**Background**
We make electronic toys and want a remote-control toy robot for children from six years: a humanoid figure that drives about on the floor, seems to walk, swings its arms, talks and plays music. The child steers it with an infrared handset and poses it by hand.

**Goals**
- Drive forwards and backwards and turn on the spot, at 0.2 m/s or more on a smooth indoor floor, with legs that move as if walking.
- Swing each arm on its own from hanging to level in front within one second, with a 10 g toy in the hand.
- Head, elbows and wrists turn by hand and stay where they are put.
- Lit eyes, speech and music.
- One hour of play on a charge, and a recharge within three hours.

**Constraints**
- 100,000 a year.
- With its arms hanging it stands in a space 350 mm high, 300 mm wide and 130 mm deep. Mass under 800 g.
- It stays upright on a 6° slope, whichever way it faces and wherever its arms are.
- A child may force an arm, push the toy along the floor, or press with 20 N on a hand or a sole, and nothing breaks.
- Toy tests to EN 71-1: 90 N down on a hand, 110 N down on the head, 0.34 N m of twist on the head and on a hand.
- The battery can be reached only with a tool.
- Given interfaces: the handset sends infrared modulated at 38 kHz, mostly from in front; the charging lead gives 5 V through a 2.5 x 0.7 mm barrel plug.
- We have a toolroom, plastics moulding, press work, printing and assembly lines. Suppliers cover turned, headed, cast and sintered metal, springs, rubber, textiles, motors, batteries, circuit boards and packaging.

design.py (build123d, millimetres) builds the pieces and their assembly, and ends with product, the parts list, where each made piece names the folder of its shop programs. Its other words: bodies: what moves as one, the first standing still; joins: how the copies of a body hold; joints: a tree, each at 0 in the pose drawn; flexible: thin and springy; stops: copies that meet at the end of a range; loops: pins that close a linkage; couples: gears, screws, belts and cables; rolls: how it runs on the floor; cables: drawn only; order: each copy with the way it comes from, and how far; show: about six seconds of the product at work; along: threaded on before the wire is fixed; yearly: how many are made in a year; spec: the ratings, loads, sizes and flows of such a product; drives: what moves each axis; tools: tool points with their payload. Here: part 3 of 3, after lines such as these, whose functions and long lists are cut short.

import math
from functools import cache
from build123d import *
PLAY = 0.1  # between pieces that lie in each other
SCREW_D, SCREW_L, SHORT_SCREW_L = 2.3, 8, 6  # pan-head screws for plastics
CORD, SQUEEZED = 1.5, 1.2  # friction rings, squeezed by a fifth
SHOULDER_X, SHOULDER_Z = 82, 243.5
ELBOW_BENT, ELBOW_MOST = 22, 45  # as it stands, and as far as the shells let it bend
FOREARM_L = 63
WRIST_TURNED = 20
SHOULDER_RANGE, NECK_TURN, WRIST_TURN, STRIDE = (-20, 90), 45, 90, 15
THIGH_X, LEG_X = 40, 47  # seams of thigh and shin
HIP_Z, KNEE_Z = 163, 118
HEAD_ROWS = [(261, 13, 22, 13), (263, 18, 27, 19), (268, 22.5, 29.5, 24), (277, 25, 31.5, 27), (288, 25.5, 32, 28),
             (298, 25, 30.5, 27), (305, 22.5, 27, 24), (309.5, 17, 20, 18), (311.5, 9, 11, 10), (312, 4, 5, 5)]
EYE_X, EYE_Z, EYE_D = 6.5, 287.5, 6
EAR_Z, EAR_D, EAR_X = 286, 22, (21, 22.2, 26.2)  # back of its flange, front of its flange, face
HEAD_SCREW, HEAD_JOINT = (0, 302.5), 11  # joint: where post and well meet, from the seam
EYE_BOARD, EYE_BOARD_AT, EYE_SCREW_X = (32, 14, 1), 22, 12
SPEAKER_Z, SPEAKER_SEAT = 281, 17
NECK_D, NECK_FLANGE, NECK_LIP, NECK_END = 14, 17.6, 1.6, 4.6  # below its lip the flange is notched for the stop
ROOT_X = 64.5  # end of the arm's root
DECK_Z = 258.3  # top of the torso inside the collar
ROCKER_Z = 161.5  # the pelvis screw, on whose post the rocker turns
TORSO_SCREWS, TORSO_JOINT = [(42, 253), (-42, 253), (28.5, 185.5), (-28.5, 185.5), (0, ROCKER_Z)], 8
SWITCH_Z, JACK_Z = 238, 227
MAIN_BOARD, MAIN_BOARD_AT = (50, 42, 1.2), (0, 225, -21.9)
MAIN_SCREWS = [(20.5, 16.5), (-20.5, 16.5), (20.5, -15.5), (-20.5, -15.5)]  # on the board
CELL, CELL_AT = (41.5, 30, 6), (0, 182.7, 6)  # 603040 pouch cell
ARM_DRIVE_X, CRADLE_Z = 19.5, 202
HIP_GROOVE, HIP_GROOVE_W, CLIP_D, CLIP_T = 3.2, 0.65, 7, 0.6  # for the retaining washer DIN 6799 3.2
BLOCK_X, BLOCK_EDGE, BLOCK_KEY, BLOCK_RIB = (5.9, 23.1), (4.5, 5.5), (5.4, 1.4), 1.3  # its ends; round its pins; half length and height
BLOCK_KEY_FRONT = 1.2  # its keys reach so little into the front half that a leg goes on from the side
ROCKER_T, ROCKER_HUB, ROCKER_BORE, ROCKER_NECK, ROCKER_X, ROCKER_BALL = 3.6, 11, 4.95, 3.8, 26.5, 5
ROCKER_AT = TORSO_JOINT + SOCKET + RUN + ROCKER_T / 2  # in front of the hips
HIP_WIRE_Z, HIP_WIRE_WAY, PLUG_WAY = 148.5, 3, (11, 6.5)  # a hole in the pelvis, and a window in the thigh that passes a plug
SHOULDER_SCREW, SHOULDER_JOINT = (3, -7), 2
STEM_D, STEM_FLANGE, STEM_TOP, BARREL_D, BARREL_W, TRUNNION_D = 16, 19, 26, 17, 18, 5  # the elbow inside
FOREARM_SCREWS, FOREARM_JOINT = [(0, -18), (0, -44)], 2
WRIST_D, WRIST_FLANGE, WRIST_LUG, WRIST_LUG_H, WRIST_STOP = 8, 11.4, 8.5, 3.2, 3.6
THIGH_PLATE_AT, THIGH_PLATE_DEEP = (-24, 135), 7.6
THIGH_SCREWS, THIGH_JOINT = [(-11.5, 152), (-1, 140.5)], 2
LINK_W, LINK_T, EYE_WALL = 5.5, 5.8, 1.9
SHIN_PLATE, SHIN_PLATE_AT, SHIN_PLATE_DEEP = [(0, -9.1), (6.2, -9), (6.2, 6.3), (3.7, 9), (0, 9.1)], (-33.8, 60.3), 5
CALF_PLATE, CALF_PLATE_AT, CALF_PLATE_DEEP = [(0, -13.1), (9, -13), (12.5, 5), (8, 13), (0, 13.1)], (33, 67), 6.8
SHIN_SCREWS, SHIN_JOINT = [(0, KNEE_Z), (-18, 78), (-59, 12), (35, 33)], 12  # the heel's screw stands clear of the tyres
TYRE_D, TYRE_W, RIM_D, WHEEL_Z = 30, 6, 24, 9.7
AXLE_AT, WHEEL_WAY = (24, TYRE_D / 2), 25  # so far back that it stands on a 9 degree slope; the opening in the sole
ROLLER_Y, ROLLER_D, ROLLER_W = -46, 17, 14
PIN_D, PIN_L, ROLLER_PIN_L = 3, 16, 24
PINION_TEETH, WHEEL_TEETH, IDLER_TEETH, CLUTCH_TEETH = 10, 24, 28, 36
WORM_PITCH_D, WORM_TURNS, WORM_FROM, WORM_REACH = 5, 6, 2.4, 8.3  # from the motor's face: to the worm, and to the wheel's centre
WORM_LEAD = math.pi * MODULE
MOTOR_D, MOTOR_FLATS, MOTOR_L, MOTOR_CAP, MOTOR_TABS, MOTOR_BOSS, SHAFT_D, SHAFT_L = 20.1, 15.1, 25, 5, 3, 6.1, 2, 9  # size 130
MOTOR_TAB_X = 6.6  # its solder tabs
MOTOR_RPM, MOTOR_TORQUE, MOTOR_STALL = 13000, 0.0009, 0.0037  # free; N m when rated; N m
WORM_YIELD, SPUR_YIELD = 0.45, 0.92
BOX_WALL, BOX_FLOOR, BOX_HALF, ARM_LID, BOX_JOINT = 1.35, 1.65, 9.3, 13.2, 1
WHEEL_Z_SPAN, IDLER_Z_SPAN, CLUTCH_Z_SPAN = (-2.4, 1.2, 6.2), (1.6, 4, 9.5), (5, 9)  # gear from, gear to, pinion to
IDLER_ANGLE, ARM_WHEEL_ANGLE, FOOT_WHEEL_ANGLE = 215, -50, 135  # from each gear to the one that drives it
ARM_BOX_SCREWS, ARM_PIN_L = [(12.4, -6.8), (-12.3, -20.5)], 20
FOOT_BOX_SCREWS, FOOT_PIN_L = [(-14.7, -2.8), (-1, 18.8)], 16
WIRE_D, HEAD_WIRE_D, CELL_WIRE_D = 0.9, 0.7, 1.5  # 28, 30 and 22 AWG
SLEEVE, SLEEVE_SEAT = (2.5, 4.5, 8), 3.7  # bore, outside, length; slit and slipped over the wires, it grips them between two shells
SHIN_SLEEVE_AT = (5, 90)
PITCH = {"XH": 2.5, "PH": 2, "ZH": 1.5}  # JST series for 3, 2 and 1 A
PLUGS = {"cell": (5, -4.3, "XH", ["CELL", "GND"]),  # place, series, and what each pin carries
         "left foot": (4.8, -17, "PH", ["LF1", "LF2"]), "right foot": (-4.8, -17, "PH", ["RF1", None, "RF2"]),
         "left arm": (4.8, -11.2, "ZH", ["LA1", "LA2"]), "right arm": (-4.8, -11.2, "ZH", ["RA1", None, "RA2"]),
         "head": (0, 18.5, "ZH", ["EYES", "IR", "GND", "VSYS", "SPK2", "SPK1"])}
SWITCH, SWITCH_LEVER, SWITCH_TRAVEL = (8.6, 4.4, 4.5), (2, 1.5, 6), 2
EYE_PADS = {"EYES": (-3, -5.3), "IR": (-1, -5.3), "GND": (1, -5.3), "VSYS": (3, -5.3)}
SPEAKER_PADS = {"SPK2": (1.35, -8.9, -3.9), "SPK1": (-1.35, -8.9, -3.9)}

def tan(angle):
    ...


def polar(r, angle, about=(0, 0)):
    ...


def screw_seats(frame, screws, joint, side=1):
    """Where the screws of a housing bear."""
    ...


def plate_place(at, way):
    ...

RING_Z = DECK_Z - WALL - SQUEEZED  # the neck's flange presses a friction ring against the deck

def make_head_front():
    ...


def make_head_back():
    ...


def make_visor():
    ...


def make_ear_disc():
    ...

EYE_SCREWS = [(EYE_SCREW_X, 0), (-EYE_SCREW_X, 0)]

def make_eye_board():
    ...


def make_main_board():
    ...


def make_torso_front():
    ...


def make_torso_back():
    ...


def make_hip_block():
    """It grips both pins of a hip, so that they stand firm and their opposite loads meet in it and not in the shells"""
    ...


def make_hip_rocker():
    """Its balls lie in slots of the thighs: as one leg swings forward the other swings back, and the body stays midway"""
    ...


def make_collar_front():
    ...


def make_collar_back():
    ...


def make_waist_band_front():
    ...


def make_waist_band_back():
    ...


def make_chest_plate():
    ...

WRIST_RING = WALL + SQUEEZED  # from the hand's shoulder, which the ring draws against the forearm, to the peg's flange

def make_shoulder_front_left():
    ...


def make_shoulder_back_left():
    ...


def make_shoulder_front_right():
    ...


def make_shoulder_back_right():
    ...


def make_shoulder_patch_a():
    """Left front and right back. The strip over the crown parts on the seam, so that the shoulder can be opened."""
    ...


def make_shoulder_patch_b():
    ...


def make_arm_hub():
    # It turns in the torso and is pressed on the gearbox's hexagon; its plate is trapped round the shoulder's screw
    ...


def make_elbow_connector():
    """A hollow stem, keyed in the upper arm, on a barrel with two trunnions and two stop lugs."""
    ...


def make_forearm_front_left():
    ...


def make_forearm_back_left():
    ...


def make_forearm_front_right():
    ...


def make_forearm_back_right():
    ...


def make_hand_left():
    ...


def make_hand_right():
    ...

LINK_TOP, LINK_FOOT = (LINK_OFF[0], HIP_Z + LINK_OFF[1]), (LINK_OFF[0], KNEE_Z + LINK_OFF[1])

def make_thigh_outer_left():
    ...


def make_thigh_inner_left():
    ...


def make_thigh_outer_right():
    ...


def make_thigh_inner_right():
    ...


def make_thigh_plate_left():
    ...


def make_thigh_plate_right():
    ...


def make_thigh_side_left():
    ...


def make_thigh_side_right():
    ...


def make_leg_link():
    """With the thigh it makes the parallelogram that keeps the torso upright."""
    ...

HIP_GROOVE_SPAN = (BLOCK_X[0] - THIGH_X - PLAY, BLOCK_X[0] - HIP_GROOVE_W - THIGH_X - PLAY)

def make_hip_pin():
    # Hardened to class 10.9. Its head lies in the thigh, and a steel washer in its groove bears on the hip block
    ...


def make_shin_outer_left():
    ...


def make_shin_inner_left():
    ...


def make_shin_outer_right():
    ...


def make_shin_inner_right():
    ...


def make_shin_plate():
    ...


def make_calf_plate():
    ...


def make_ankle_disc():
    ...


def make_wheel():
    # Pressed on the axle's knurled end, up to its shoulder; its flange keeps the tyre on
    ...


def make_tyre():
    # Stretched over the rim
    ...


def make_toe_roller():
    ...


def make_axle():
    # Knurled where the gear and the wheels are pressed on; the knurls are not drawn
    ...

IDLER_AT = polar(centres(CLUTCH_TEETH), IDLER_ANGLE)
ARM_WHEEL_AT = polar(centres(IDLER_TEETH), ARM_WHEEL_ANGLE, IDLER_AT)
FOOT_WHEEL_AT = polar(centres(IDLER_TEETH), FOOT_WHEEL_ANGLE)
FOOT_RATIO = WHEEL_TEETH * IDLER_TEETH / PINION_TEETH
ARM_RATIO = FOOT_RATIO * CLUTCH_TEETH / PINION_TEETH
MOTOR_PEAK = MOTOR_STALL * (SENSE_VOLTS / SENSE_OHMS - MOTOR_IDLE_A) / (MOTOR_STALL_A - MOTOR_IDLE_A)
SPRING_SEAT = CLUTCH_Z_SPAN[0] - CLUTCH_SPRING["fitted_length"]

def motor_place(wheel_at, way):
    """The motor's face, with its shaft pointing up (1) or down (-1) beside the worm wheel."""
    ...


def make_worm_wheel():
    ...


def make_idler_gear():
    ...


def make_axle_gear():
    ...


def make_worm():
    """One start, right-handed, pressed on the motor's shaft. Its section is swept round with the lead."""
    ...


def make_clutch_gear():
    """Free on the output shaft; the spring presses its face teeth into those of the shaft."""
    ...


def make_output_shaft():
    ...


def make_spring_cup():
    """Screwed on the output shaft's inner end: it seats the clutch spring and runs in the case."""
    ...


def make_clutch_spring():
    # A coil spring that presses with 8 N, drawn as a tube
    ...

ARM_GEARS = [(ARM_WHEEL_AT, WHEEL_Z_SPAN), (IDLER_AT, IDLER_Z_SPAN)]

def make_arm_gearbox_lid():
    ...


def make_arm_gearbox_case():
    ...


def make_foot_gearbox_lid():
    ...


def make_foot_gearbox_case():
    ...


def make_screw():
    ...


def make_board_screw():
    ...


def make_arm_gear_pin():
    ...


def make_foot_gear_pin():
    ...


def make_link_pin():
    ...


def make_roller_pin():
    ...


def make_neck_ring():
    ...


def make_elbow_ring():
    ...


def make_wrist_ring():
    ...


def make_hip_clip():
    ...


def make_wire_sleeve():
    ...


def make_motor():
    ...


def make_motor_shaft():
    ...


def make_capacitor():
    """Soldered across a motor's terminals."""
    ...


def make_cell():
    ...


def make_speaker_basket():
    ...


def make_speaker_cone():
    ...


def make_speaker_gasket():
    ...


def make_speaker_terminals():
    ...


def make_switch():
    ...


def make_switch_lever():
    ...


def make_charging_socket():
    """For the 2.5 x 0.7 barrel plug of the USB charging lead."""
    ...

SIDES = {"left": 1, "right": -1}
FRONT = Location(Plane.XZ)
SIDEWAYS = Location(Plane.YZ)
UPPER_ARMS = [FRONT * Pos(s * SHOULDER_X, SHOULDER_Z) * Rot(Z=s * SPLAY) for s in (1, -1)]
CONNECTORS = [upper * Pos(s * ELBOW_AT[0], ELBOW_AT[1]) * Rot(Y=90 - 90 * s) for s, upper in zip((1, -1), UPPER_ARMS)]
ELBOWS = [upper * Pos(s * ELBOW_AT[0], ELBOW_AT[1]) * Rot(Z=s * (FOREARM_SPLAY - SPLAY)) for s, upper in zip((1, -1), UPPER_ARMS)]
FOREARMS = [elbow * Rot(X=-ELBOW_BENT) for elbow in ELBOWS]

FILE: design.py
HANDS = [fore * Pos(0, -FOREARM_L) * Rot(Y=-s * WRIST_TURNED) for s, fore in zip((1, -1), FOREARMS)]
HUBS = [Rot(Z=90 - 90 * s) * FRONT * Pos(0, SHOULDER_Z) for s in (1, -1)]
ARM_BOXES = [Rot(Z=90 - 90 * s) * Pos(ARM_DRIVE_X, 0, SHOULDER_Z) * SIDEWAYS for s in (1, -1)]
THIGHS = [Pos(s * THIGH_X, 0, 0) * SIDEWAYS for s in (1, -1)]
SHINS = [Pos(s * LEG_X, 0, 0) * SIDEWAYS for s in (1, -1)]
FOOT_BOXES = [shin * Pos(*AXLE_AT) for shin in SHINS]
HIP_PINS = [thigh * Pos(*at, s * PLAY) * Rot(Y=90 - 90 * s) for s, thigh in zip((1, -1), THIGHS) for at in ((0, HIP_Z), LINK_TOP)]
HIP_CLIPS = [pin * Pos(0, 0, HIP_GROOVE_SPAN[0] - CLIP_T) * Rot(Z=turn) for pin, turn in zip(HIP_PINS, (180, 180, 0, 0))]
ROCKER = FRONT * Pos(0, ROCKER_Z, ROCKER_AT)
MOTORS = [box * motor_place(ARM_WHEEL_AT, 1) for box in ARM_BOXES] + [box * motor_place(FOOT_WHEEL_AT, -1) for box in FOOT_BOXES]
WHEELS = [box * Rot(Y=90 - 90 * s) * Pos(0, 0, WHEEL_Z) for box in FOOT_BOXES for s in (1, -1)]
BOARD = FRONT * Pos(*MAIN_BOARD_AT)
EYES = FRONT * Pos(0, EYE_Z, EYE_BOARD_AT)
SPEAKER = FRONT * Pos(0, SPEAKER_Z, -SPEAKER_SEAT) * Rot(Y=180)
CELL_PLACE = Pos(CELL_AT[0], -CELL_AT[2], CELL_AT[1])
SLEEVES = [Pos(s * LEG_X, *SHIN_SLEEVE_AT) for s in (1, -1)] + [Pos(0, 0, HEAD_ROWS[0][0] + 1)]
SWITCH_PLACE, JACK_PLACE = (FRONT * Pos(0, z, MAIN_BOARD_AT[2]) * Rot(Y=180) for z in (SWITCH_Z, JACK_Z))


def meshing(teeth, turn, bearing):
    """The turn of the pinion that lies at that bearing from a gear, so that their teeth interlock."""
    return bearing + 180 + (teeth * (bearing - turn) - 180) / PINION_TEETH


def worm_turn(wheel_turn, way):
    """The turn of a worm whose thread lies in a gap of its wheel."""
    pitch = 360 / WHEEL_TEETH
    gap = (wheel_turn + 90 - 90 * way) % pitch - pitch / 2
    return 90 + 90 * way - 360 * (WORM_REACH - WORM_FROM + gap / pitch * WORM_LEAD) / WORM_LEAD


IDLER_TURN = meshing(CLUTCH_TEETH, 0, IDLER_ANGLE)
ARM_WHEEL_TURN, FOOT_WHEEL_TURN = meshing(IDLER_TEETH, IDLER_TURN, ARM_WHEEL_ANGLE), meshing(IDLER_TEETH, 0, FOOT_WHEEL_ANGLE)
WORM_WHEELS = [box * Pos(*ARM_WHEEL_AT) * Rot(Z=ARM_WHEEL_TURN) for box in ARM_BOXES]
WORM_WHEELS += [box * Pos(*FOOT_WHEEL_AT) * Rot(Z=FOOT_WHEEL_TURN) for box in FOOT_BOXES]
WORMS = [motor * Pos(0, 0, WORM_FROM) * Rot(Z=turn) for motor, turn in zip(MOTORS, [worm_turn(ARM_WHEEL_TURN, 1)] * 2 + [worm_turn(FOOT_WHEEL_TURN, -1)] * 2)]

SCREWS = {"head": screw_seats(FRONT, [HEAD_SCREW], HEAD_JOINT), "torso": screw_seats(FRONT, TORSO_SCREWS, TORSO_JOINT)}
for k, (name, s) in enumerate(SIDES.items()):
    SCREWS |= {
        f"{name} shoulder": screw_seats(UPPER_ARMS[k], [(s * SHOULDER_SCREW[0], SHOULDER_SCREW[1])], SHOULDER_JOINT),
        f"{name} forearm": screw_seats(FOREARMS[k], FOREARM_SCREWS, FOREARM_JOINT),
        f"{name} arm box": screw_seats(ARM_BOXES[k], ARM_BOX_SCREWS, BOX_JOINT),
        f"{name} clutch": screw_seats(ARM_BOXES[k], [(0, 0)], SPRING_SEAT),
        f"{name} thigh": screw_seats(THIGHS[k], THIGH_SCREWS, THIGH_JOINT, s),
        f"{name} shin": screw_seats(SHINS[k], SHIN_SCREWS, SHIN_JOINT, s),
        f"{name} foot box": screw_seats(FOOT_BOXES[k], FOOT_BOX_SCREWS, BOX_JOINT),
    }
BOARD_SCREWS = [BOARD * Pos(*at, MAIN_BOARD[2]) for at in MAIN_SCREWS] + [EYES * Pos(*at) * Rot(X=180) for at in EYE_SCREWS]

if __name__ == "__main__":
    screw, board_screw, ear, hub, connector = make_screw(), make_board_screw(), make_ear_disc(), make_arm_hub(), make_elbow_connector()
    patch_a, patch_b = make_shoulder_patch_a(), make_shoulder_patch_b()
    motor, motor_shaft, capacitor, worm, worm_wheel = make_motor(), make_motor_shaft(), make_capacitor(), make_worm(), make_worm_wheel()
    arm_case, arm_lid, arm_pin, idler = make_arm_gearbox_case(), make_arm_gearbox_lid(), make_arm_gear_pin(), make_idler_gear()
    clutch_gear, output_shaft, spring, spring_cup = make_clutch_gear(), make_output_shaft(), make_clutch_spring(), make_spring_cup()
    foot_case, foot_lid, foot_pin, axle, axle_gear = make_foot_gearbox_case(), make_foot_gearbox_lid(), make_foot_gear_pin(), make_axle(), make_axle_gear()
    wheel, tyre, roller, roller_pin = make_wheel(), make_tyre(), make_toe_roller(), make_roller_pin()
    link, link_pin, hip_pin, elbow_ring, wrist_ring = make_leg_link(), make_link_pin(), make_hip_pin(), make_elbow_ring(), make_wrist_ring()
    hip_block, hip_clip = make_hip_block(), make_hip_clip()
    shin_plate, calf_plate, ankle_disc = make_shin_plate(), make_calf_plate(), make_ankle_disc()
    assembly = Compound(children=[
        FRONT * make_torso_front(),  # Torso front-1
        FRONT * make_torso_back(),  # Torso back-1
        FRONT * make_collar_front(),  # Collar front-1
        FRONT * make_collar_back(),  # Collar back-1
        FRONT * make_waist_band_front(),  # Waist band front-1
        FRONT * make_waist_band_back(),  # Waist band back-1
        FRONT * make_chest_plate(),  # Chest plate-1
        BOARD * make_main_board(),  # Main board-1
        SWITCH_PLACE * make_switch(),  # Switch-1
        SWITCH_PLACE * make_switch_lever(),  # Switch lever-1
        JACK_PLACE * make_charging_socket(),  # Charging socket-1
        CELL_PLACE * make_cell(),  # Cell-1
        FRONT * make_head_front(),  # Head front-1
        FRONT * make_head_back(),  # Head back-1
        FRONT * make_visor(),  # Visor-1
        *[Pos(0, 0, EAR_Z) * Rot(Y=90 * s) * ear for s in (1, -1)],  # Ear disc
        EYES * make_eye_board(),  # Eye board-1
        SPEAKER * make_speaker_basket(),  # Speaker basket-1
        SPEAKER * make_speaker_cone(),  # Speaker cone-1
        SPEAKER * make_speaker_gasket(),  # Speaker gasket-1
        SPEAKER * make_speaker_terminals(),  # Speaker terminals-1
        Pos(0, 0, RING_Z + SQUEEZED / 2) * make_neck_ring(),  # Neck ring-1
        UPPER_ARMS[0] * make_shoulder_front_left(),  # Shoulder front left-1
        UPPER_ARMS[0] * make_shoulder_back_left(),  # Shoulder back left-1
        UPPER_ARMS[1] * make_shoulder_front_right(),  # Shoulder front right-1
        UPPER_ARMS[1] * make_shoulder_back_right(),  # Shoulder back right-1
        *[upper * Rot(Y=90 - 90 * s) * patch_a for s, upper in zip((1, -1), UPPER_ARMS)],  # Shoulder patch A
        *[upper * Rot(Y=90 + 90 * s) * patch_b for s, upper in zip((1, -1), UPPER_ARMS)],  # Shoulder patch B
        *[place * hub for place in HUBS],  # Arm hub
        *[place * connector for place in CONNECTORS],  # Elbow connector
        *[elbow * Rot(Y=90 * s) * Pos(0, 0, (BARREL_W + SQUEEZED) / 2) * elbow_ring for elbow in ELBOWS for s in (1, -1)],  # Elbow ring
        FOREARMS[0] * make_forearm_front_left(),  # Forearm front left-1
        FOREARMS[0] * make_forearm_back_left(),  # Forearm back left-1
        FOREARMS[1] * make_forearm_front_right(),  # Forearm front right-1
        FOREARMS[1] * make_forearm_back_right(),  # Forearm back right-1
        HANDS[0] * make_hand_left(),  # Hand left-1
        HANDS[1] * make_hand_right(),  # Hand right-1
        *[hand * Pos(0, WRIST_RING - SQUEEZED / 2) * Rot(X=90) * wrist_ring for hand in HANDS],  # Wrist ring
        *[place * motor for place in MOTORS],  # Motor
        *[place * motor_shaft for place in MOTORS],  # Motor shaft
        *[place * capacitor for place in MOTORS],  # Capacitor
        *[place * worm for place in WORMS],  # Worm
        *[place * worm_wheel for place in WORM_WHEELS],  # Worm wheel
        *[box * arm_case for box in ARM_BOXES],  # Arm gearbox case
        *[box * arm_lid for box in ARM_BOXES],  # Arm gearbox lid
        *[box * Pos(*at, (ARM_LID - BOX_HALF - ARM_PIN_L) / 2) * arm_pin for box in ARM_BOXES for at, _ in ARM_GEARS],  # Arm gear pin
        *[box * Pos(*IDLER_AT) * Rot(Z=IDLER_TURN) * idler for box in ARM_BOXES],  # Idler gear
        *[box * clutch_gear for box in ARM_BOXES],  # Clutch gear
        *[box * output_shaft for box in ARM_BOXES],  # Output shaft
        *[box * Pos(0, 0, SPRING_SEAT) * spring for box in ARM_BOXES],  # Clutch spring
        *[box * spring_cup for box in ARM_BOXES],  # Spring cup
        THIGHS[0] * make_thigh_outer_left(),  # Thigh outer left-1
        THIGHS[0] * make_thigh_inner_left(),  # Thigh inner left-1
        THIGHS[1] * make_thigh_outer_right(),  # Thigh outer right-1
        THIGHS[1] * make_thigh_inner_right(),  # Thigh inner right-1
        THIGHS[0] * plate_place(THIGH_PLATE_AT, -1) * make_thigh_plate_left(),  # Thigh plate left-1
        THIGHS[1] * plate_place(THIGH_PLATE_AT, -1) * make_thigh_plate_right(),  # Thigh plate right-1
        THIGHS[0] * make_thigh_side_left(),  # Thigh side left-1
        THIGHS[1] * make_thigh_side_right(),  # Thigh side right-1
        *[thigh * Pos(*LINK_FOOT, -s * PLAY) * Rot(Y=90 + 90 * s) * link for s, thigh in zip((1, -1), THIGHS)],  # Leg link
        *[place * hip_pin for place in HIP_PINS],  # Hip pin
        *[place * hip_clip for place in HIP_CLIPS],  # Hip clip
        *[Pos(s * sum(BLOCK_X) / 2, 0, 0) * SIDEWAYS * hip_block for s in (1, -1)],  # Hip block
        ROCKER * make_hip_rocker(),  # Hip rocker-1
        *[thigh * Pos(*LINK_FOOT, -s * (PLAY + LINK_T / 2) - PIN_L / 2) * link_pin for s, thigh in zip((1, -1), THIGHS)],  # Link pin
        SHINS[0] * make_shin_outer_left(),  # Shin outer left-1
        SHINS[0] * make_shin_inner_left(),  # Shin inner left-1
        SHINS[1] * make_shin_outer_right(),  # Shin outer right-1
        SHINS[1] * make_shin_inner_right(),  # Shin inner right-1
        *[shin * plate_place(SHIN_PLATE_AT, -1) * shin_plate for shin in SHINS],  # Shin plate
        *[shin * plate_place(CALF_PLATE_AT, 1) * calf_plate for shin in SHINS],  # Calf plate
        *[shin * Rot(Y=90 - 90 * s) * ankle_disc for s, shin in zip((1, -1), SHINS)],  # Ankle disc
        *[box * foot_case for box in FOOT_BOXES],  # Foot gearbox case
        *[box * foot_lid for box in FOOT_BOXES],  # Foot gearbox lid
        *[box * Pos(*FOOT_WHEEL_AT, -FOOT_PIN_L / 2) * foot_pin for box in FOOT_BOXES],  # Foot gear pin
        *[box * axle for box in FOOT_BOXES],  # Axle
        *[box * axle_gear for box in FOOT_BOXES],  # Axle gear
        *[place * wheel for place in WHEELS],  # Wheel
        *[place * Pos(0, 0, TYRE_W / 2 + PLAY) * tyre for place in WHEELS],  # Tyre
        *[shin * Pos(ROLLER_Y, ROLLER_D / 2) * roller for shin in SHINS],  # Toe roller
        *[shin * Pos(ROLLER_Y, ROLLER_D / 2, -ROLLER_PIN_L / 2) * roller_pin for shin in SHINS],  # Roller pin
        *[place * make_wire_sleeve() for place in SLEEVES],  # Wire sleeve
        *[place * screw for places in SCREWS.values() for place in places],  # Screw
        *[place * board_screw for place in BOARD_SCREWS],  # Board screw
    ])


# ======== Product

WHITE, YELLOW, GREY, DARK, BLACK, NATURAL = "#f1f1ee plastic", "#f6c800 plastic", "#77797c plastic", "#2e3033 plastic", "black plastic", "#f4f0e2 plastic"
UP, DOWN, FORWARD, BACKWARD = [0, 0, 1], [0, 0, -1], [0, -1, 0], [0, 1, 0]
WIRE_COLOURS = {"EYES": "blue", "IR": "yellow", "GND": "black", "VSYS": "red", "SPK1": "white", "SPK2": "grey"}
MOTOR_NAME = "small brushed DC motor 130, 3.7 V, 13000 rpm, knurled shaft"
SPEAKER_NAME = "small loudspeaker 28 x 5, 8 ohm, 0.5 W"
SPEAKER_PARTS = [f"Speaker {part}-1" for part in ("basket", "cone", "gasket", "terminals")]
SWITCH_NAME = "slide switch SPDT, 8.6 x 4.4, 2 mm travel, lever 6"


def made(material, finish, *names):
    return {name: {"folder": name.lower().replace(" ", "_"), "material": material, "finish": finish} for name in names}


def handed(*names):
    return [f"{name} {side}" for name in names for side in SIDES]


def screws(housing):
    names = [name for name, places in SCREWS.items() for _ in places]
    return [f"Screw-{k + 1}" for k, name in enumerate(names) if name == housing]


def point(place, *local):
    return [round(v, 3) for v in (place * Pos(*local or (0, 0, 0))).position]


def heading(place, *local):
    return [round(v, 5) for v in (place * Pos(*local)).position - place.position]


def put(copies, way=None, travel=40):
    copies = [copies] if isinstance(copies, str) else list(copies)
    return {"put": copies, "from": way, "travel": travel} if way else {"put": copies}


def group(name, *steps):
    return {"group": name, "steps": list(steps)}


def hinge(name, on, moves, at, axis, **more):
    return {"name": name, "type": "hinge", "on": on, "moves": moves, "at": at, "axis": axis, **more}


def leads(plug, route, d=WIRE_D):
    """The wires from a plug of the main board; route(k, net) gives the points of each."""
    x, y, series, pins = PLUGS[plug]  # the wires are drawn without their plugs
    wires = [(x + (k - (len(pins) - 1) / 2) * PITCH[series], net) for k, net in enumerate(pins) if net]
    return [{"d": d, "finish": f"{WIRE_COLOURS.get(net, ('red', 'black')[k % 2])} pvc",
             "through": [["torso", point(BOARD, at, y, MAIN_BOARD[2]), FORWARD], *route(k, net)]} for k, (at, net) in enumerate(wires)]


def service_loop(x, out, back, reach=-22):
    """Slack between the gearboxes: forward at one height, round, and backward at a lower one."""
    turn = reach + (out - back) / 2
    return [["torso", [x, 4, out], FORWARD], ["torso", [x, turn, out], FORWARD], ["torso", [x, reach, (out + back) / 2], DOWN], ["torso", [x, turn, back], BACKWARD]]


def cell_lead(k, net):
    x, end = 3.4 + 1.6 * k, point(CELL_PLACE, CELL[0] / 2 - 3.2 + 2 * k, CELL[1] / 2 - 0.75, CELL[2] / 2)
    return [*service_loop(x, 220.7, 196.5, -23), ["torso", [x, 8, 196.5], BACKWARD], ["torso", [11 + 2 * k, 17 + k, 191]], ["torso", end, FORWARD]]


def head_lead(k, net):
    """Each wire ends on the pad of its own name."""
    x, y = polar(HEAD_WIRE_D + 0.08, (180, 240, 300, 0, 120, 60)[k])
    lane = (k - 2.5) * (HEAD_WIRE_D + 0.2)
    end = [point(EYES, *EYE_PADS[net], 0), FORWARD] if net in EYE_PADS else [point(SPEAKER, *SPEAKER_PADS[net]), BACKWARD]
    return [["torso", [lane, 9, 235], DOWN], ["torso", [lane, 0, 226], FORWARD], ["torso", [lane, -15, 226], FORWARD], ["torso", [lane, -24, 234], UP],
            ["torso", [lane, -15, 242], BACKWARD], ["torso", [x, y, 251], UP],
            *(["head", point(SLEEVES[2], x, y, h * SLEEVE[2] / 2), UP] for h in (-1, 1)), ["head", *end]]


def arm_lead(k, s, motor):
    x, tab = s * (6.3 + k), motor_tab(motor, (2 * k - 1) * s)
    back = [["torso", [x, tab[1] + 6, tab[2]], FORWARD]] if tab[1] < 5 else []
    return [*service_loop(x, 213.8, 205), ["torso", [x, 8, 205], BACKWARD], ["torso", [x, 14, 199], DOWN], *back,
            ["torso", [s * 13, tab[1], tab[2]], [s, 0, 0]], ["torso", tab, [s, 0, 0]]]


def foot_lead(k, s, side, motor):
    way, sleeve, tab = k - 0.5, SLEEVES[motor - 3], motor_tab(motor, 2 * k - 1)
    x, thigh, shin = s * (1.5 + way), f"{side} thigh", f"{side} shin"
    return [*service_loop(x, 208, 201), ["torso", [x, 9, 201], BACKWARD], ["torso", [x, 15, 193], DOWN], ["torso", [x, 15, 184], DOWN],
            ["torso", [s * (11.5 + way), 19, 174], DOWN], ["torso", [s * (11.5 + way), 18.4, 154], DOWN], ["torso", [s * (11.5 + way), 12, HIP_WIRE_Z], FORWARD],
            ["torso", [s * 19.5, way * 1.1, HIP_WIRE_Z], [s, 0, 0]], [thigh, [s * 29, way * 1.1, HIP_WIRE_Z], [s, 0, 0]],
            [thigh, [s * (42 + way * 1.4), -8.5, 141], DOWN], [thigh, [s * (42 + way * 1.4), -8, 120], DOWN], [thigh, [s * (42 + way * 1.4), -1, 109.5], [0, 0.5, -1]],
            *([shin, point(sleeve, way, 0, h * SLEEVE[2] / 2), DOWN] for h in (1, -1)), [shin, [s * LEG_X, tab[1], 69], DOWN], [shin, tab, DOWN]]


def motor_tab(n, way):
    return point(MOTORS[n - 1], way * MOTOR_TAB_X, 0, -MOTOR_L - MOTOR_TABS)


bodies = {"torso": [], "switch lever": ["Switch lever-1"], "rocker": ["Hip rocker-1"],
          "head": ["Head front-1", "Head back-1", "Visor-1", "Ear disc-1", "Ear disc-2", "Eye board-1", *SPEAKER_PARTS,
                   "Neck ring-1", "Wire sleeve-3", "Board screw-5", "Board screw-6", *screws("head")]}
joins = [[f"{trim}-1", f"Torso {half}-1", "glue"] for half in ("front", "back") for trim in (f"Collar {half}", f"Waist band {half}")]
joins += [["Chest plate-1", "Torso front-1", "glue"], ["Visor-1", "Head front-1", "glue"],
          ["Speaker gasket-1", "Head back-1", "glue"],
          ["Cell-1", "Torso front-1", "glue"],  # foam tape keeps it from rattling in its pocket, and peels off
          ["Wire sleeve-3", "Head front-1", "clamp"], ["Switch-1", "Main board-1", "solder"], ["Charging socket-1", "Main board-1", "solder"]]
joints = [hinge("neck", "torso", "head", [0, 0, DECK_Z], UP, range=[-NECK_TURN, NECK_TURN], holds_by=["Neck ring-1", "Torso front-1"]),
          {"name": "power", "type": "slide", "on": "torso", "moves": "switch lever", "at": point(SWITCH_PLACE, 0, 0, SWITCH[2] / 2),
           "axis": heading(SWITCH_PLACE, 1, 0, 0), "range": [0, SWITCH_TRAVEL]},
          hinge("rocker", "torso", "rocker", point(ROCKER), FORWARD)]
stops = [{"joint": "neck", "at": way * NECK_TURN, "between": ["Head back-1", "Torso back-1"]} for way in (1, -1)]
loops, couples, drives, tools, order = [], [], [], [], []

# Supply: the 3.7 V cell (cut off at 5 A) reaches plug J1, then a 2 A resettable fuse and the MOSFET that the slide switch turns on: the only hard stop.
# Cell rail, 3.7 V, 0.5 A in play, 3 A at most: two DRV8833 bridges that chop each motor at 0.67 A, the PAM8302 amplifier (0.25 A), eyes and receiver.
# The controller reads each bridge's sense resistor and stops a motor that stays at its limit for half a second; so it also finds the arms' stops.
# 2.8 V rail, 0.1 A, from its regulator: controller and sound flash. It holds while all motors start.
# Charging: 5 V at the socket in the back, through a fuse and past a clamp diode to an MCP73831, 0.29 A; two hours give an hour's play.
# The charging voltage holds the MOSFET off; the lamp that shows the end of charge is in the USB lead.
# U3 drives the left motors and U4 the right ones. Feet: plugs J2 and J3, wires down through hip and knee. Arms: plugs J4 and J5.
# Plug J6, up the hollow neck: the speaker, and the eye board with the 38 kHz infrared receiver, which looks out through the visor.
# The handset and the USB charging lead are separate articles, and are left out. There is no brake, encoder or fan.
# Without power, the worms and the drag of the brushes hold arms and wheels.
# Every lead has a loop of slack, so that it is plugged in while the back stands a hand's breadth off.
cables = leads("cell", cell_lead, CELL_WIRE_D) + leads("head", head_lead, HEAD_WIRE_D)

for k, (side, s) in enumerate(SIDES.items()):
    n, out, inward = k + 1, [s, 0, 0], [-s, 0, 0]
    arm_motor, foot_motor = n, n + 2
    first, second = 2 * n - 1, 2 * n
    bodies |= {
        f"{side} arm": [f"Shoulder front {side}-1", f"Shoulder back {side}-1",
                        *(f"{name}-{n}" for name in ("Shoulder patch A", "Shoulder patch B", "Arm hub", "Elbow connector", "Output shaft")),
                        *(f"{name}-{n}" for name in ("Clutch gear", "Clutch spring", "Spring cup")),  # the gear slips when the arm is forced
                        f"Elbow ring-{first}", f"Elbow ring-{second}", *screws(f"{side} shoulder"), *screws(f"{side} clutch")],
        f"{side} forearm": [f"Forearm front {side}-1", f"Forearm back {side}-1", *screws(f"{side} forearm")],
        f"{side} hand": [f"Hand {side}-1", f"Wrist ring-{n}"],
        f"{side} idler": [f"Idler gear-{n}"],
        f"{side} thigh": [*(f"Thigh {name} {side}-1" for name in ("outer", "inner", "plate", "side")), *screws(f"{side} thigh")],
        f"{side} link": [f"Leg link-{n}"],
        f"{side} shin": [f"Shin outer {side}-1", f"Shin inner {side}-1", f"Motor-{foot_motor}", f"Capacitor-{foot_motor}",
                         *screws(f"{side} shin"), *screws(f"{side} foot box"),
                         *(f"{name}-{n}" for name in ("Shin plate", "Calf plate", "Ankle disc", "Foot gearbox case", "Foot gearbox lid",
                                                      "Foot gear pin", "Link pin", "Roller pin", "Wire sleeve"))],
        f"{side} wheels": [f"Axle-{n}", f"Axle gear-{n}", *(f"{name}-{m}" for name in ("Wheel", "Tyre") for m in (first, second))],
        f"{side} roller": [f"Toe roller-{n}"],
    }
    front_patch, back_patch = (f"Shoulder patch {letter}-{n}" for letter in "AB"[::s])
    joins += [[front_patch, f"Shoulder front {side}-1", "glue"], [back_patch, f"Shoulder back {side}-1", "glue"]]
    joins += [[f"Thigh side {side}-1", f"Thigh outer {side}-1", "glue"], [f"Ankle disc-{n}", f"Shin outer {side}-1", "glue"]]
    joins += [[f"Wire sleeve-{n}", f"Shin outer {side}-1", "clamp"], [f"Axle gear-{n}", f"Axle-{n}", "press"]]
    joins.append([f"Arm hub-{n}", f"Output shaft-{n}", "press"])
    joins += [[f"Hip pin-{m}", f"Hip block-{n}", "press"] for m in (first, second)]
    joins += [[f"Wheel-{m}", f"Axle-{n}", "press"] for m in (first, second)]
    joins += [[f"Tyre-{m}", f"Wheel-{m}", "press"] for m in (first, second)]  # stretched on
    elbow_range, wrist_range = [-ELBOW_BENT, ELBOW_MOST - ELBOW_BENT], [-WRIST_TURN - WRIST_TURNED, WRIST_TURN - WRIST_TURNED]
    stride = {"range": [-STRIDE, STRIDE], "holds_by": "load"}  # the driven feet, tied by the rocker, set hip and knee
    joints += [
        hinge(f"{side} shoulder", "torso", f"{side} arm", [s * ROOT_X, 0, SHOULDER_Z], [-1, 0, 0], range=list(SHOULDER_RANGE)),
        hinge(f"{side} elbow", f"{side} arm", f"{side} forearm", point(ELBOWS[k]), heading(ELBOWS[k], -1, 0, 0),
              range=elbow_range, holds_by=[f"Elbow ring-{first}", f"Forearm front {side}-1"]),
        hinge(f"{side} wrist", f"{side} forearm", f"{side} hand", point(HANDS[k]), heading(HANDS[k], 0, -s, 0),
              range=wrist_range, holds_by=[f"Wrist ring-{n}", f"Forearm front {side}-1"]),
        hinge(f"{side} idler", "torso", f"{side} idler", point(ARM_BOXES[k], *IDLER_AT, IDLER_Z_SPAN[1]), [-1, 0, 0]),
        hinge(f"{side} hip", "torso", f"{side} thigh", point(THIGHS[k], 0, HIP_Z, -s * 5), [-1, 0, 0], **stride),
        hinge(f"{side} knee", f"{side} thigh", f"{side} shin", point(THIGHS[k], 0, KNEE_Z, 0), [-1, 0, 0], **stride),
        hinge(f"{side} link", "torso", f"{side} link", point(THIGHS[k], *LINK_TOP, -s * LINK_T / 2), [-1, 0, 0]),
        hinge(f"{side} wheels", f"{side} shin", f"{side} wheels", point(FOOT_BOXES[k]), [1, 0, 0]),
        hinge(f"{side} roller", f"{side} shin", f"{side} roller", point(SHINS[k], ROLLER_Y, ROLLER_D / 2, 0), [1, 0, 0]),
    ]
    loops.append({"between": [f"{side} link", f"{side} shin"], "at": point(THIGHS[k], *LINK_FOOT, -s * LINK_T / 2), "axis": [1, 0, 0]})
    stops += [{"joint": f"{side} shoulder", "at": at, "between": [f"Arm hub-{n}", f"Torso {half}-1"]}
              for at, half in zip(SHOULDER_RANGE, ("front", "back"))]  # timed pulses count from these
    stops += [{"joint": f"{side} elbow", "at": at, "between": [f"Forearm {half} {side}-1", f"Elbow connector-{n}"]}
              for at, half in zip(elbow_range, ("back", "front"))]
    stops += [{"joint": f"{side} wrist", "at": at, "between": [f"Hand {side}-1", f"Forearm {half} {side}-1"]}
              for at, half in zip(wrist_range, ("back", "front"))]
    stops += [{"joint": f"{side} hip", "at": way * STRIDE, "between": [f"Thigh inner {side}-1", f"Hip pin-{second}"]} for way in (1, -1)]
    lever = ROCKER_AT * tan(STRIDE) / ROCKER_X / math.radians(STRIDE)
    couples.append({"follows": "rocker", "drive": "left hip", "ratio": lever, "between": ["Hip rocker-1", "Thigh inner left-1"]} if s > 0 else
                   {"follows": "right hip", "drive": "rocker", "ratio": -1 / lever, "between": ["Thigh inner right-1", "Hip rocker-1"]})
    couples += [{"follows": f"{side} idler", "drive": f"{side} shoulder", "ratio": -CLUTCH_TEETH / PINION_TEETH,
                 "between": [f"Idler gear-{n}", f"Clutch gear-{n}"]}]
    for limb, m, on, axis, driven, gear, hand in (("arm", arm_motor, "torso", -1, "idler", "Idler gear", s),
                                                  ("foot", foot_motor, f"{side} shin", 1, "wheels", "Axle gear", -1)):
        wheel_name, rotor = f"{side} {limb} worm wheel", f"{side} {limb} rotor"
        bodies |= {wheel_name: [f"Worm wheel-{m}"], rotor: [f"Motor shaft-{m}", f"Worm-{m}"]}
        joins += [[f"Worm-{m}", f"Motor shaft-{m}", "press"], [f"Capacitor-{m}", f"Motor-{m}", "solder"]]
        joints += [hinge(wheel_name, on, wheel_name, point(WORM_WHEELS[m - 1]), [axis, 0, 0]),
                   hinge(rotor, on, rotor, point(MOTORS[m - 1]), heading(MOTORS[m - 1], 0, 0, 1))]
        couples += [{"follows": wheel_name, "drive": f"{side} {driven}", "ratio": -IDLER_TEETH / PINION_TEETH, "between": [f"Worm wheel-{m}", f"{gear}-{n}"]},
                    {"follows": rotor, "drive": wheel_name, "ratio": hand * WHEEL_TEETH, "between": [f"Worm-{m}", f"Worm wheel-{m}"]}]
        order.append(group(f"{side} {limb} motor", put([f"Motor-{m}", f"Motor shaft-{m}"]), put(f"Worm-{m}", heading(MOTORS[m - 1], 0, 0, 1), 15),
                           put(f"Capacitor-{m}", heading(MOTORS[m - 1], 0, 0, -1), 10)))
    arm_gain, foot_gain = ARM_RATIO * WORM_YIELD * SPUR_YIELD ** 2, FOOT_RATIO * WORM_YIELD * SPUR_YIELD
    drives += [
        {"joint": f"{side} shoulder", "by": [f"Motor-{arm_motor}", f"Motor shaft-{arm_motor}"],
         "rated": round(MOTOR_TORQUE * arm_gain, 3), "peak": round(MOTOR_PEAK * arm_gain, 3), "speed": 120},  # pulsed down to half its speed
        {"joint": f"{side} wheels", "by": [f"Motor-{foot_motor}", f"Motor shaft-{foot_motor}"],
         "rated": round(MOTOR_TORQUE * foot_gain, 3), "peak": round(MOTOR_PEAK * foot_gain, 3),
         "speed": round(6 * MOTOR_RPM * (1 - MOTOR_TORQUE / MOTOR_STALL) / FOOT_RATIO)},
    ]
    tools.append({"on": f"Hand {side}-1", "at": point(HANDS[k], -s * 17, -24, 0), "payload_kg": 0.01})
    cables += leads(f"{side} arm", lambda wire, _: arm_lead(wire, s, arm_motor)) + leads(f"{side} foot", lambda wire, _: foot_lead(wire, s, side, foot_motor))
    behind_forearm, right = heading(FOREARMS[k], 0, 0, -1), [1, 0, 0]
    order += [
        group(f"{side} axle", put(f"Axle-{n}"), put(f"Axle gear-{n}", right, 30)),
        *(group(f"wheel {m}", put(f"Wheel-{m}"), put(f"Tyre-{m}", [way, 0, 0], 12)) for m, way in ((first, -1), (second, 1))),
        group(f"{side} foot drive", put(f"Foot gearbox case-{n}"), put(f"Foot gear pin-{n}", right, 25),
              put(f"Worm wheel-{foot_motor}", right, 20), put(f"@{side} foot motor", right, 25),
              put(f"@{side} axle", right), put(f"Foot gearbox lid-{n}", right, 25), put(screws(f"{side} foot box"), [-1, 0, 0], 25),
              put(f"@wheel {first}", right, 15), put(f"@wheel {second}", [-1, 0, 0], 15)),
        group(f"{side} thigh", put(f"Thigh inner {side}-1"), put(f"Leg link-{n}", out, 20), put([f"Hip pin-{first}", f"Hip pin-{second}"], out, 50),
              put(f"Hip block-{n}", inward, 25), put(f"Hip clip-{first}", BACKWARD, 30), put(f"Hip clip-{second}", BACKWARD, 20)),
        # The motor's lead is laid into the open halves of shin and thigh, and its plug passes the window as the thigh is closed.
        group(f"{side} leg", put(f"Shin outer {side}-1"),
              put([f"Link pin-{n}", f"Roller pin-{n}", f"Shin plate-{n}", f"Calf plate-{n}", f"Wire sleeve-{n}"], inward), put(f"Toe roller-{n}", inward, 30),
              put(f"@{side} foot drive", inward), put(f"Thigh outer {side}-1", inward, 45), put(f"Thigh plate {side}-1", inward, 25),
              put(f"@{side} thigh", inward, 45), put(screws(f"{side} thigh"), inward, 35),
              put(f"Shin inner {side}-1", inward, 55), put(screws(f"{side} shin"), inward, 65), put([f"Ankle disc-{n}", f"Thigh side {side}-1"], out, 15)),
        group(f"{side} clutch", put(f"Output shaft-{n}"), put(f"Clutch gear-{n}", inward, 20), put(f"Clutch spring-{n}", inward, 20),
              put(f"Spring cup-{n}", inward, 10), put(screws(f"{side} clutch"), inward, 20)),
        group(f"{side} arm drive", put(f"Arm gearbox case-{n}"), put([f"Arm gear pin-{first}", f"Arm gear pin-{second}"], out, 25),
              put(f"Worm wheel-{arm_motor}", out, 20), put(f"@{side} arm motor", out, 25),
              put(f"Idler gear-{n}", out, 20), put(f"@{side} clutch", out, 30), put(f"Arm gearbox lid-{n}", out, 45),
              put(screws(f"{side} arm box"), inward, 25)),
        group(f"{side} hand", put(f"Hand {side}-1"), {"put": [f"Wrist ring-{n}"], "in_place": "opened"}),  # stretched over the flange
        group(f"{side} elbow", put(f"Elbow connector-{n}"), put(f"Elbow ring-{first}", heading(ELBOWS[k], 1, 0, 0), 10),
              put(f"Elbow ring-{second}", heading(ELBOWS[k], -1, 0, 0), 10)),
        group(f"{side} forearm", put(f"Forearm front {side}-1"), put(f"@{side} hand", behind_forearm),
              put(f"@{side} elbow", behind_forearm), put(f"Forearm back {side}-1", behind_forearm),
              put(screws(f"{side} forearm"), behind_forearm), put(f"Arm hub-{n}", heading(UPPER_ARMS[k], 0, 1, 0), 30)),
        group(f"{side} arm", put(f"Shoulder front {side}-1"),
              put(f"@{side} forearm", BACKWARD, 80), put(f"Shoulder back {side}-1", BACKWARD),
              put(screws(f"{side} shoulder"), BACKWARD), put(front_patch, FORWARD, 30), put(back_patch, BACKWARD, 30),
              put(f"@{side} arm drive", inward, 20)),
    ]

order += [
    group("back of head", put("Head back-1"), put(SPEAKER_PARTS, FORWARD, 35)),
    group("head", put("Head front-1"), put("Visor-1", FORWARD, 15), put("Eye board-1", BACKWARD, 30),
          put(["Board screw-5", "Board screw-6"], BACKWARD), put(["Ear disc-1", "Ear disc-2", "Wire sleeve-3"], BACKWARD, 20),
          put("@back of head", BACKWARD), put(screws("head"), BACKWARD, 55),
          {"put": ["Neck ring-1"], "in_place": "opened"}),  # stretched over the flange
    group("board", put("Main board-1"), put(["Switch-1", "Switch lever-1"], BACKWARD, 10), put("Charging socket-1", BACKWARD, 10)),
    group("back", put("Torso back-1"), put("@board", FORWARD, 50), put([f"Board screw-{m}" for m in (1, 2, 3, 4)], FORWARD, 50)),
    put("Torso front-1"), put("Hip rocker-1", BACKWARD, 30),
    *({"put": [f"@{side} leg"], "path": [[0, BLOCK_KEY_FRONT + PLAY, 0], [s * 30, 0, 0]]} for side, s in SIDES.items()),
    put("Cell-1", BACKWARD), put("@left arm", BACKWARD, 90), put("@right arm", BACKWARD, 90), put("@head", BACKWARD, 50),
    put("@back", BACKWARD, 70), put(screws("torso"), BACKWARD, 60),
    put(["Collar front-1", "Waist band front-1"], FORWARD), put(["Collar back-1", "Waist band back-1"], BACKWARD), put("Chest plate-1", FORWARD, 15),
]


def step(way, roll, arms):
    """One shuffle: one foot slides ahead of the other, and the arms swing against the legs."""
    return {"move": {"roll": roll, "left hip": way * STRIDE, "left shoulder": arms[way > 0], "right shoulder": arms[way < 0]}, "seconds": 0.8}


product = {
    "name": "Infrared remote-control toy robot",
    "yearly": 100000,
    "pieces": {
        **made("ABS", WHITE, "Torso front", "Torso back", "Head front", "Head back",
               *handed("Shoulder front", "Shoulder back", "Forearm front", "Forearm back", "Hand", "Thigh outer", "Thigh inner", "Shin outer", "Shin inner")),
        **made("ABS", GREY, "Collar front", "Collar back"),
        **made("ABS", DARK, "Waist band front", "Waist band back", "Ear disc", "Shoulder patch A", "Shoulder patch B",
               "Elbow connector", "Leg link", "Calf plate", "Ankle disc", *handed("Thigh side")),
        **made("ABS", YELLOW, "Chest plate", "Shin plate", *handed("Thigh plate")),
        **made("ABS", BLACK, "Arm gearbox case", "Arm gearbox lid", "Foot gearbox case", "Foot gearbox lid", "Wheel"),
        **made("PC", "#101318 plastic", "Visor"),  # smoked with a dye that passes infrared: the eyes shine out, and the handset's light in
        **made("acetal (POM)", NATURAL, "Worm", "Idler gear", "Axle gear", "Output shaft", "Spring cup", "Toe roller", "Hip block"),
        **made("acetal (POM)", DARK, "Arm hub", "Hip rocker"),
        **made("PA6", NATURAL, "Worm wheel", "Clutch gear"),
        **made("TPE", "black rubber", "Tyre"),
        **made("bolt steel 23MnB4", "zinc steel", "Hip pin"),
        **made("cold-heading steel C10C", "nickel", "Axle"),
        **made("spring steel", "steel", "Clutch spring"),
        **made("FR4", "green", "Main board", "Eye board"),
        "Motor": {"bought": MOTOR_NAME, "material": "steel", "finish": "zinc steel", "grams": 16.6},
        "Motor shaft": {"bought": MOTOR_NAME, "material": "steel", "finish": "steel", "grams": 0.27},
        "Capacitor": {"bought": "ceramic disc capacitor 100 nF", "material": "ceramic", "finish": "#c8822d plastic", "grams": 0.15},
        "Cell": {"bought": "lithium polymer pouch cell 603040, 3.7 V, 600 mAh, 10C, with a 5 A protection board that has its own thermistor",
                 "material": "foil pouch, lithium polymer", "finish": "#1f55b5 plastic", "grams": 15},
        "Speaker basket": {"bought": SPEAKER_NAME, "material": "zinc steel", "finish": "zinc steel", "grams": 5.2},
        "Speaker cone": {"bought": SPEAKER_NAME, "material": "paper or polyester film", "finish": "black", "grams": 0.16, "flexible": True},
        "Speaker gasket": {"bought": SPEAKER_NAME, "material": "grey board", "finish": "grey", "grams": 0.08},
        "Speaker terminals": {"bought": SPEAKER_NAME, "material": "epoxy board with solder pads", "finish": "green", "grams": 0.03},
        "Switch": {"bought": SWITCH_NAME, "material": "zinc steel", "finish": "zinc steel", "grams": 0.37},
        "Switch lever": {"bought": SWITCH_NAME, "material": "pom", "finish": BLACK, "grams": 0.05},
        "Charging socket": {"bought": "DC barrel socket 2.5 x 0.7, upright, for boards, 5 V 0.5 A", "material": "PBT", "finish": BLACK, "grams": 0.4},
        "Wire sleeve": {"bought": "slit silicone sleeve 2.5 x 4.5, 8 long", "material": "silicone", "finish": "white rubber", "grams": 0.1},
        "Screw": {"bought": f"TAPPING {SCREW_D}x{SCREW_L}"},
        "Board screw": {"bought": f"TAPPING {SCREW_D}x{SHORT_SCREW_L}"},
        "Arm gear pin": {"bought": f"ISO2338 {SHAFT_D}x{ARM_PIN_L}"},
        "Foot gear pin": {"bought": f"ISO2338 {SHAFT_D}x{FOOT_PIN_L}"},
        "Link pin": {"bought": f"ISO2338 {PIN_D}x{PIN_L}"},
        "Roller pin": {"bought": f"ISO2338 {PIN_D}x{ROLLER_PIN_L}"},
        "Neck ring": {"bought": f"ORING {NECK_D}x{CORD}"},
        "Elbow ring": {"bought": f"ORING {TRUNNION_D}x{CORD}"},
        "Hip clip": {"bought": f"DIN6799 {HIP_GROOVE}", "flexible": True},
        "Wrist ring": {"bought": f"ORING {WRIST_D}x{CORD}"},
    },
    "bodies": bodies,
    "joins": joins,
    "joints": joints,
    "stops": stops,
    "loops": loops,
    "couples": couples,
    "drives": drives,
    "tools": tools,
    "rolls": {"along": FORWARD,
              "wheels": [["left wheels", "Tyre-1"], ["right wheels", "Tyre-3"], ["left roller", "Toe roller-1"], ["right roller", "Toe roller-2"]]},
    "cables": cables,
    "order": order,
    "show": [
        {"light": True, "seconds": 0.3},
        step(1, 30, (45, -20)), step(-1, 60, (45, -20)), step(1, 90, (45, -20)),
        {"move": {"roll": 180, "left hip": 0, "left shoulder": 90, "right shoulder": 90}, "seconds": 1.2},
        {"move": {"neck": 35, "left elbow": 20, "right elbow": 20, "left wrist": 65, "right wrist": 65}, "seconds": 0.8},
        {"move": {"neck": -35, "left elbow": -20, "right elbow": -20, "left wrist": -60, "right wrist": -60}, "seconds": 0.9},
        {"move": {"roll": 0, "neck": 0, **{f"{side} {joint}": 0 for side in SIDES for joint in ("shoulder", "elbow", "wrist")}}, "seconds": 1.4},
    ],
    "spec": {"size": [None, None, 310], "grams": 650, "volts": 3.7, "watts": 2, "run_hours": 1,
             "loads": [{"on": "Hand left-1", "newtons": 90, "way": DOWN}, {"on": "Head front-1", "newtons": 110, "way": DOWN},  # the toy tests of EN 71-1
                       {"joint": "neck", "newton_metres": 0.34}, {"joint": "left wrist", "newton_metres": 0.34}]},
}
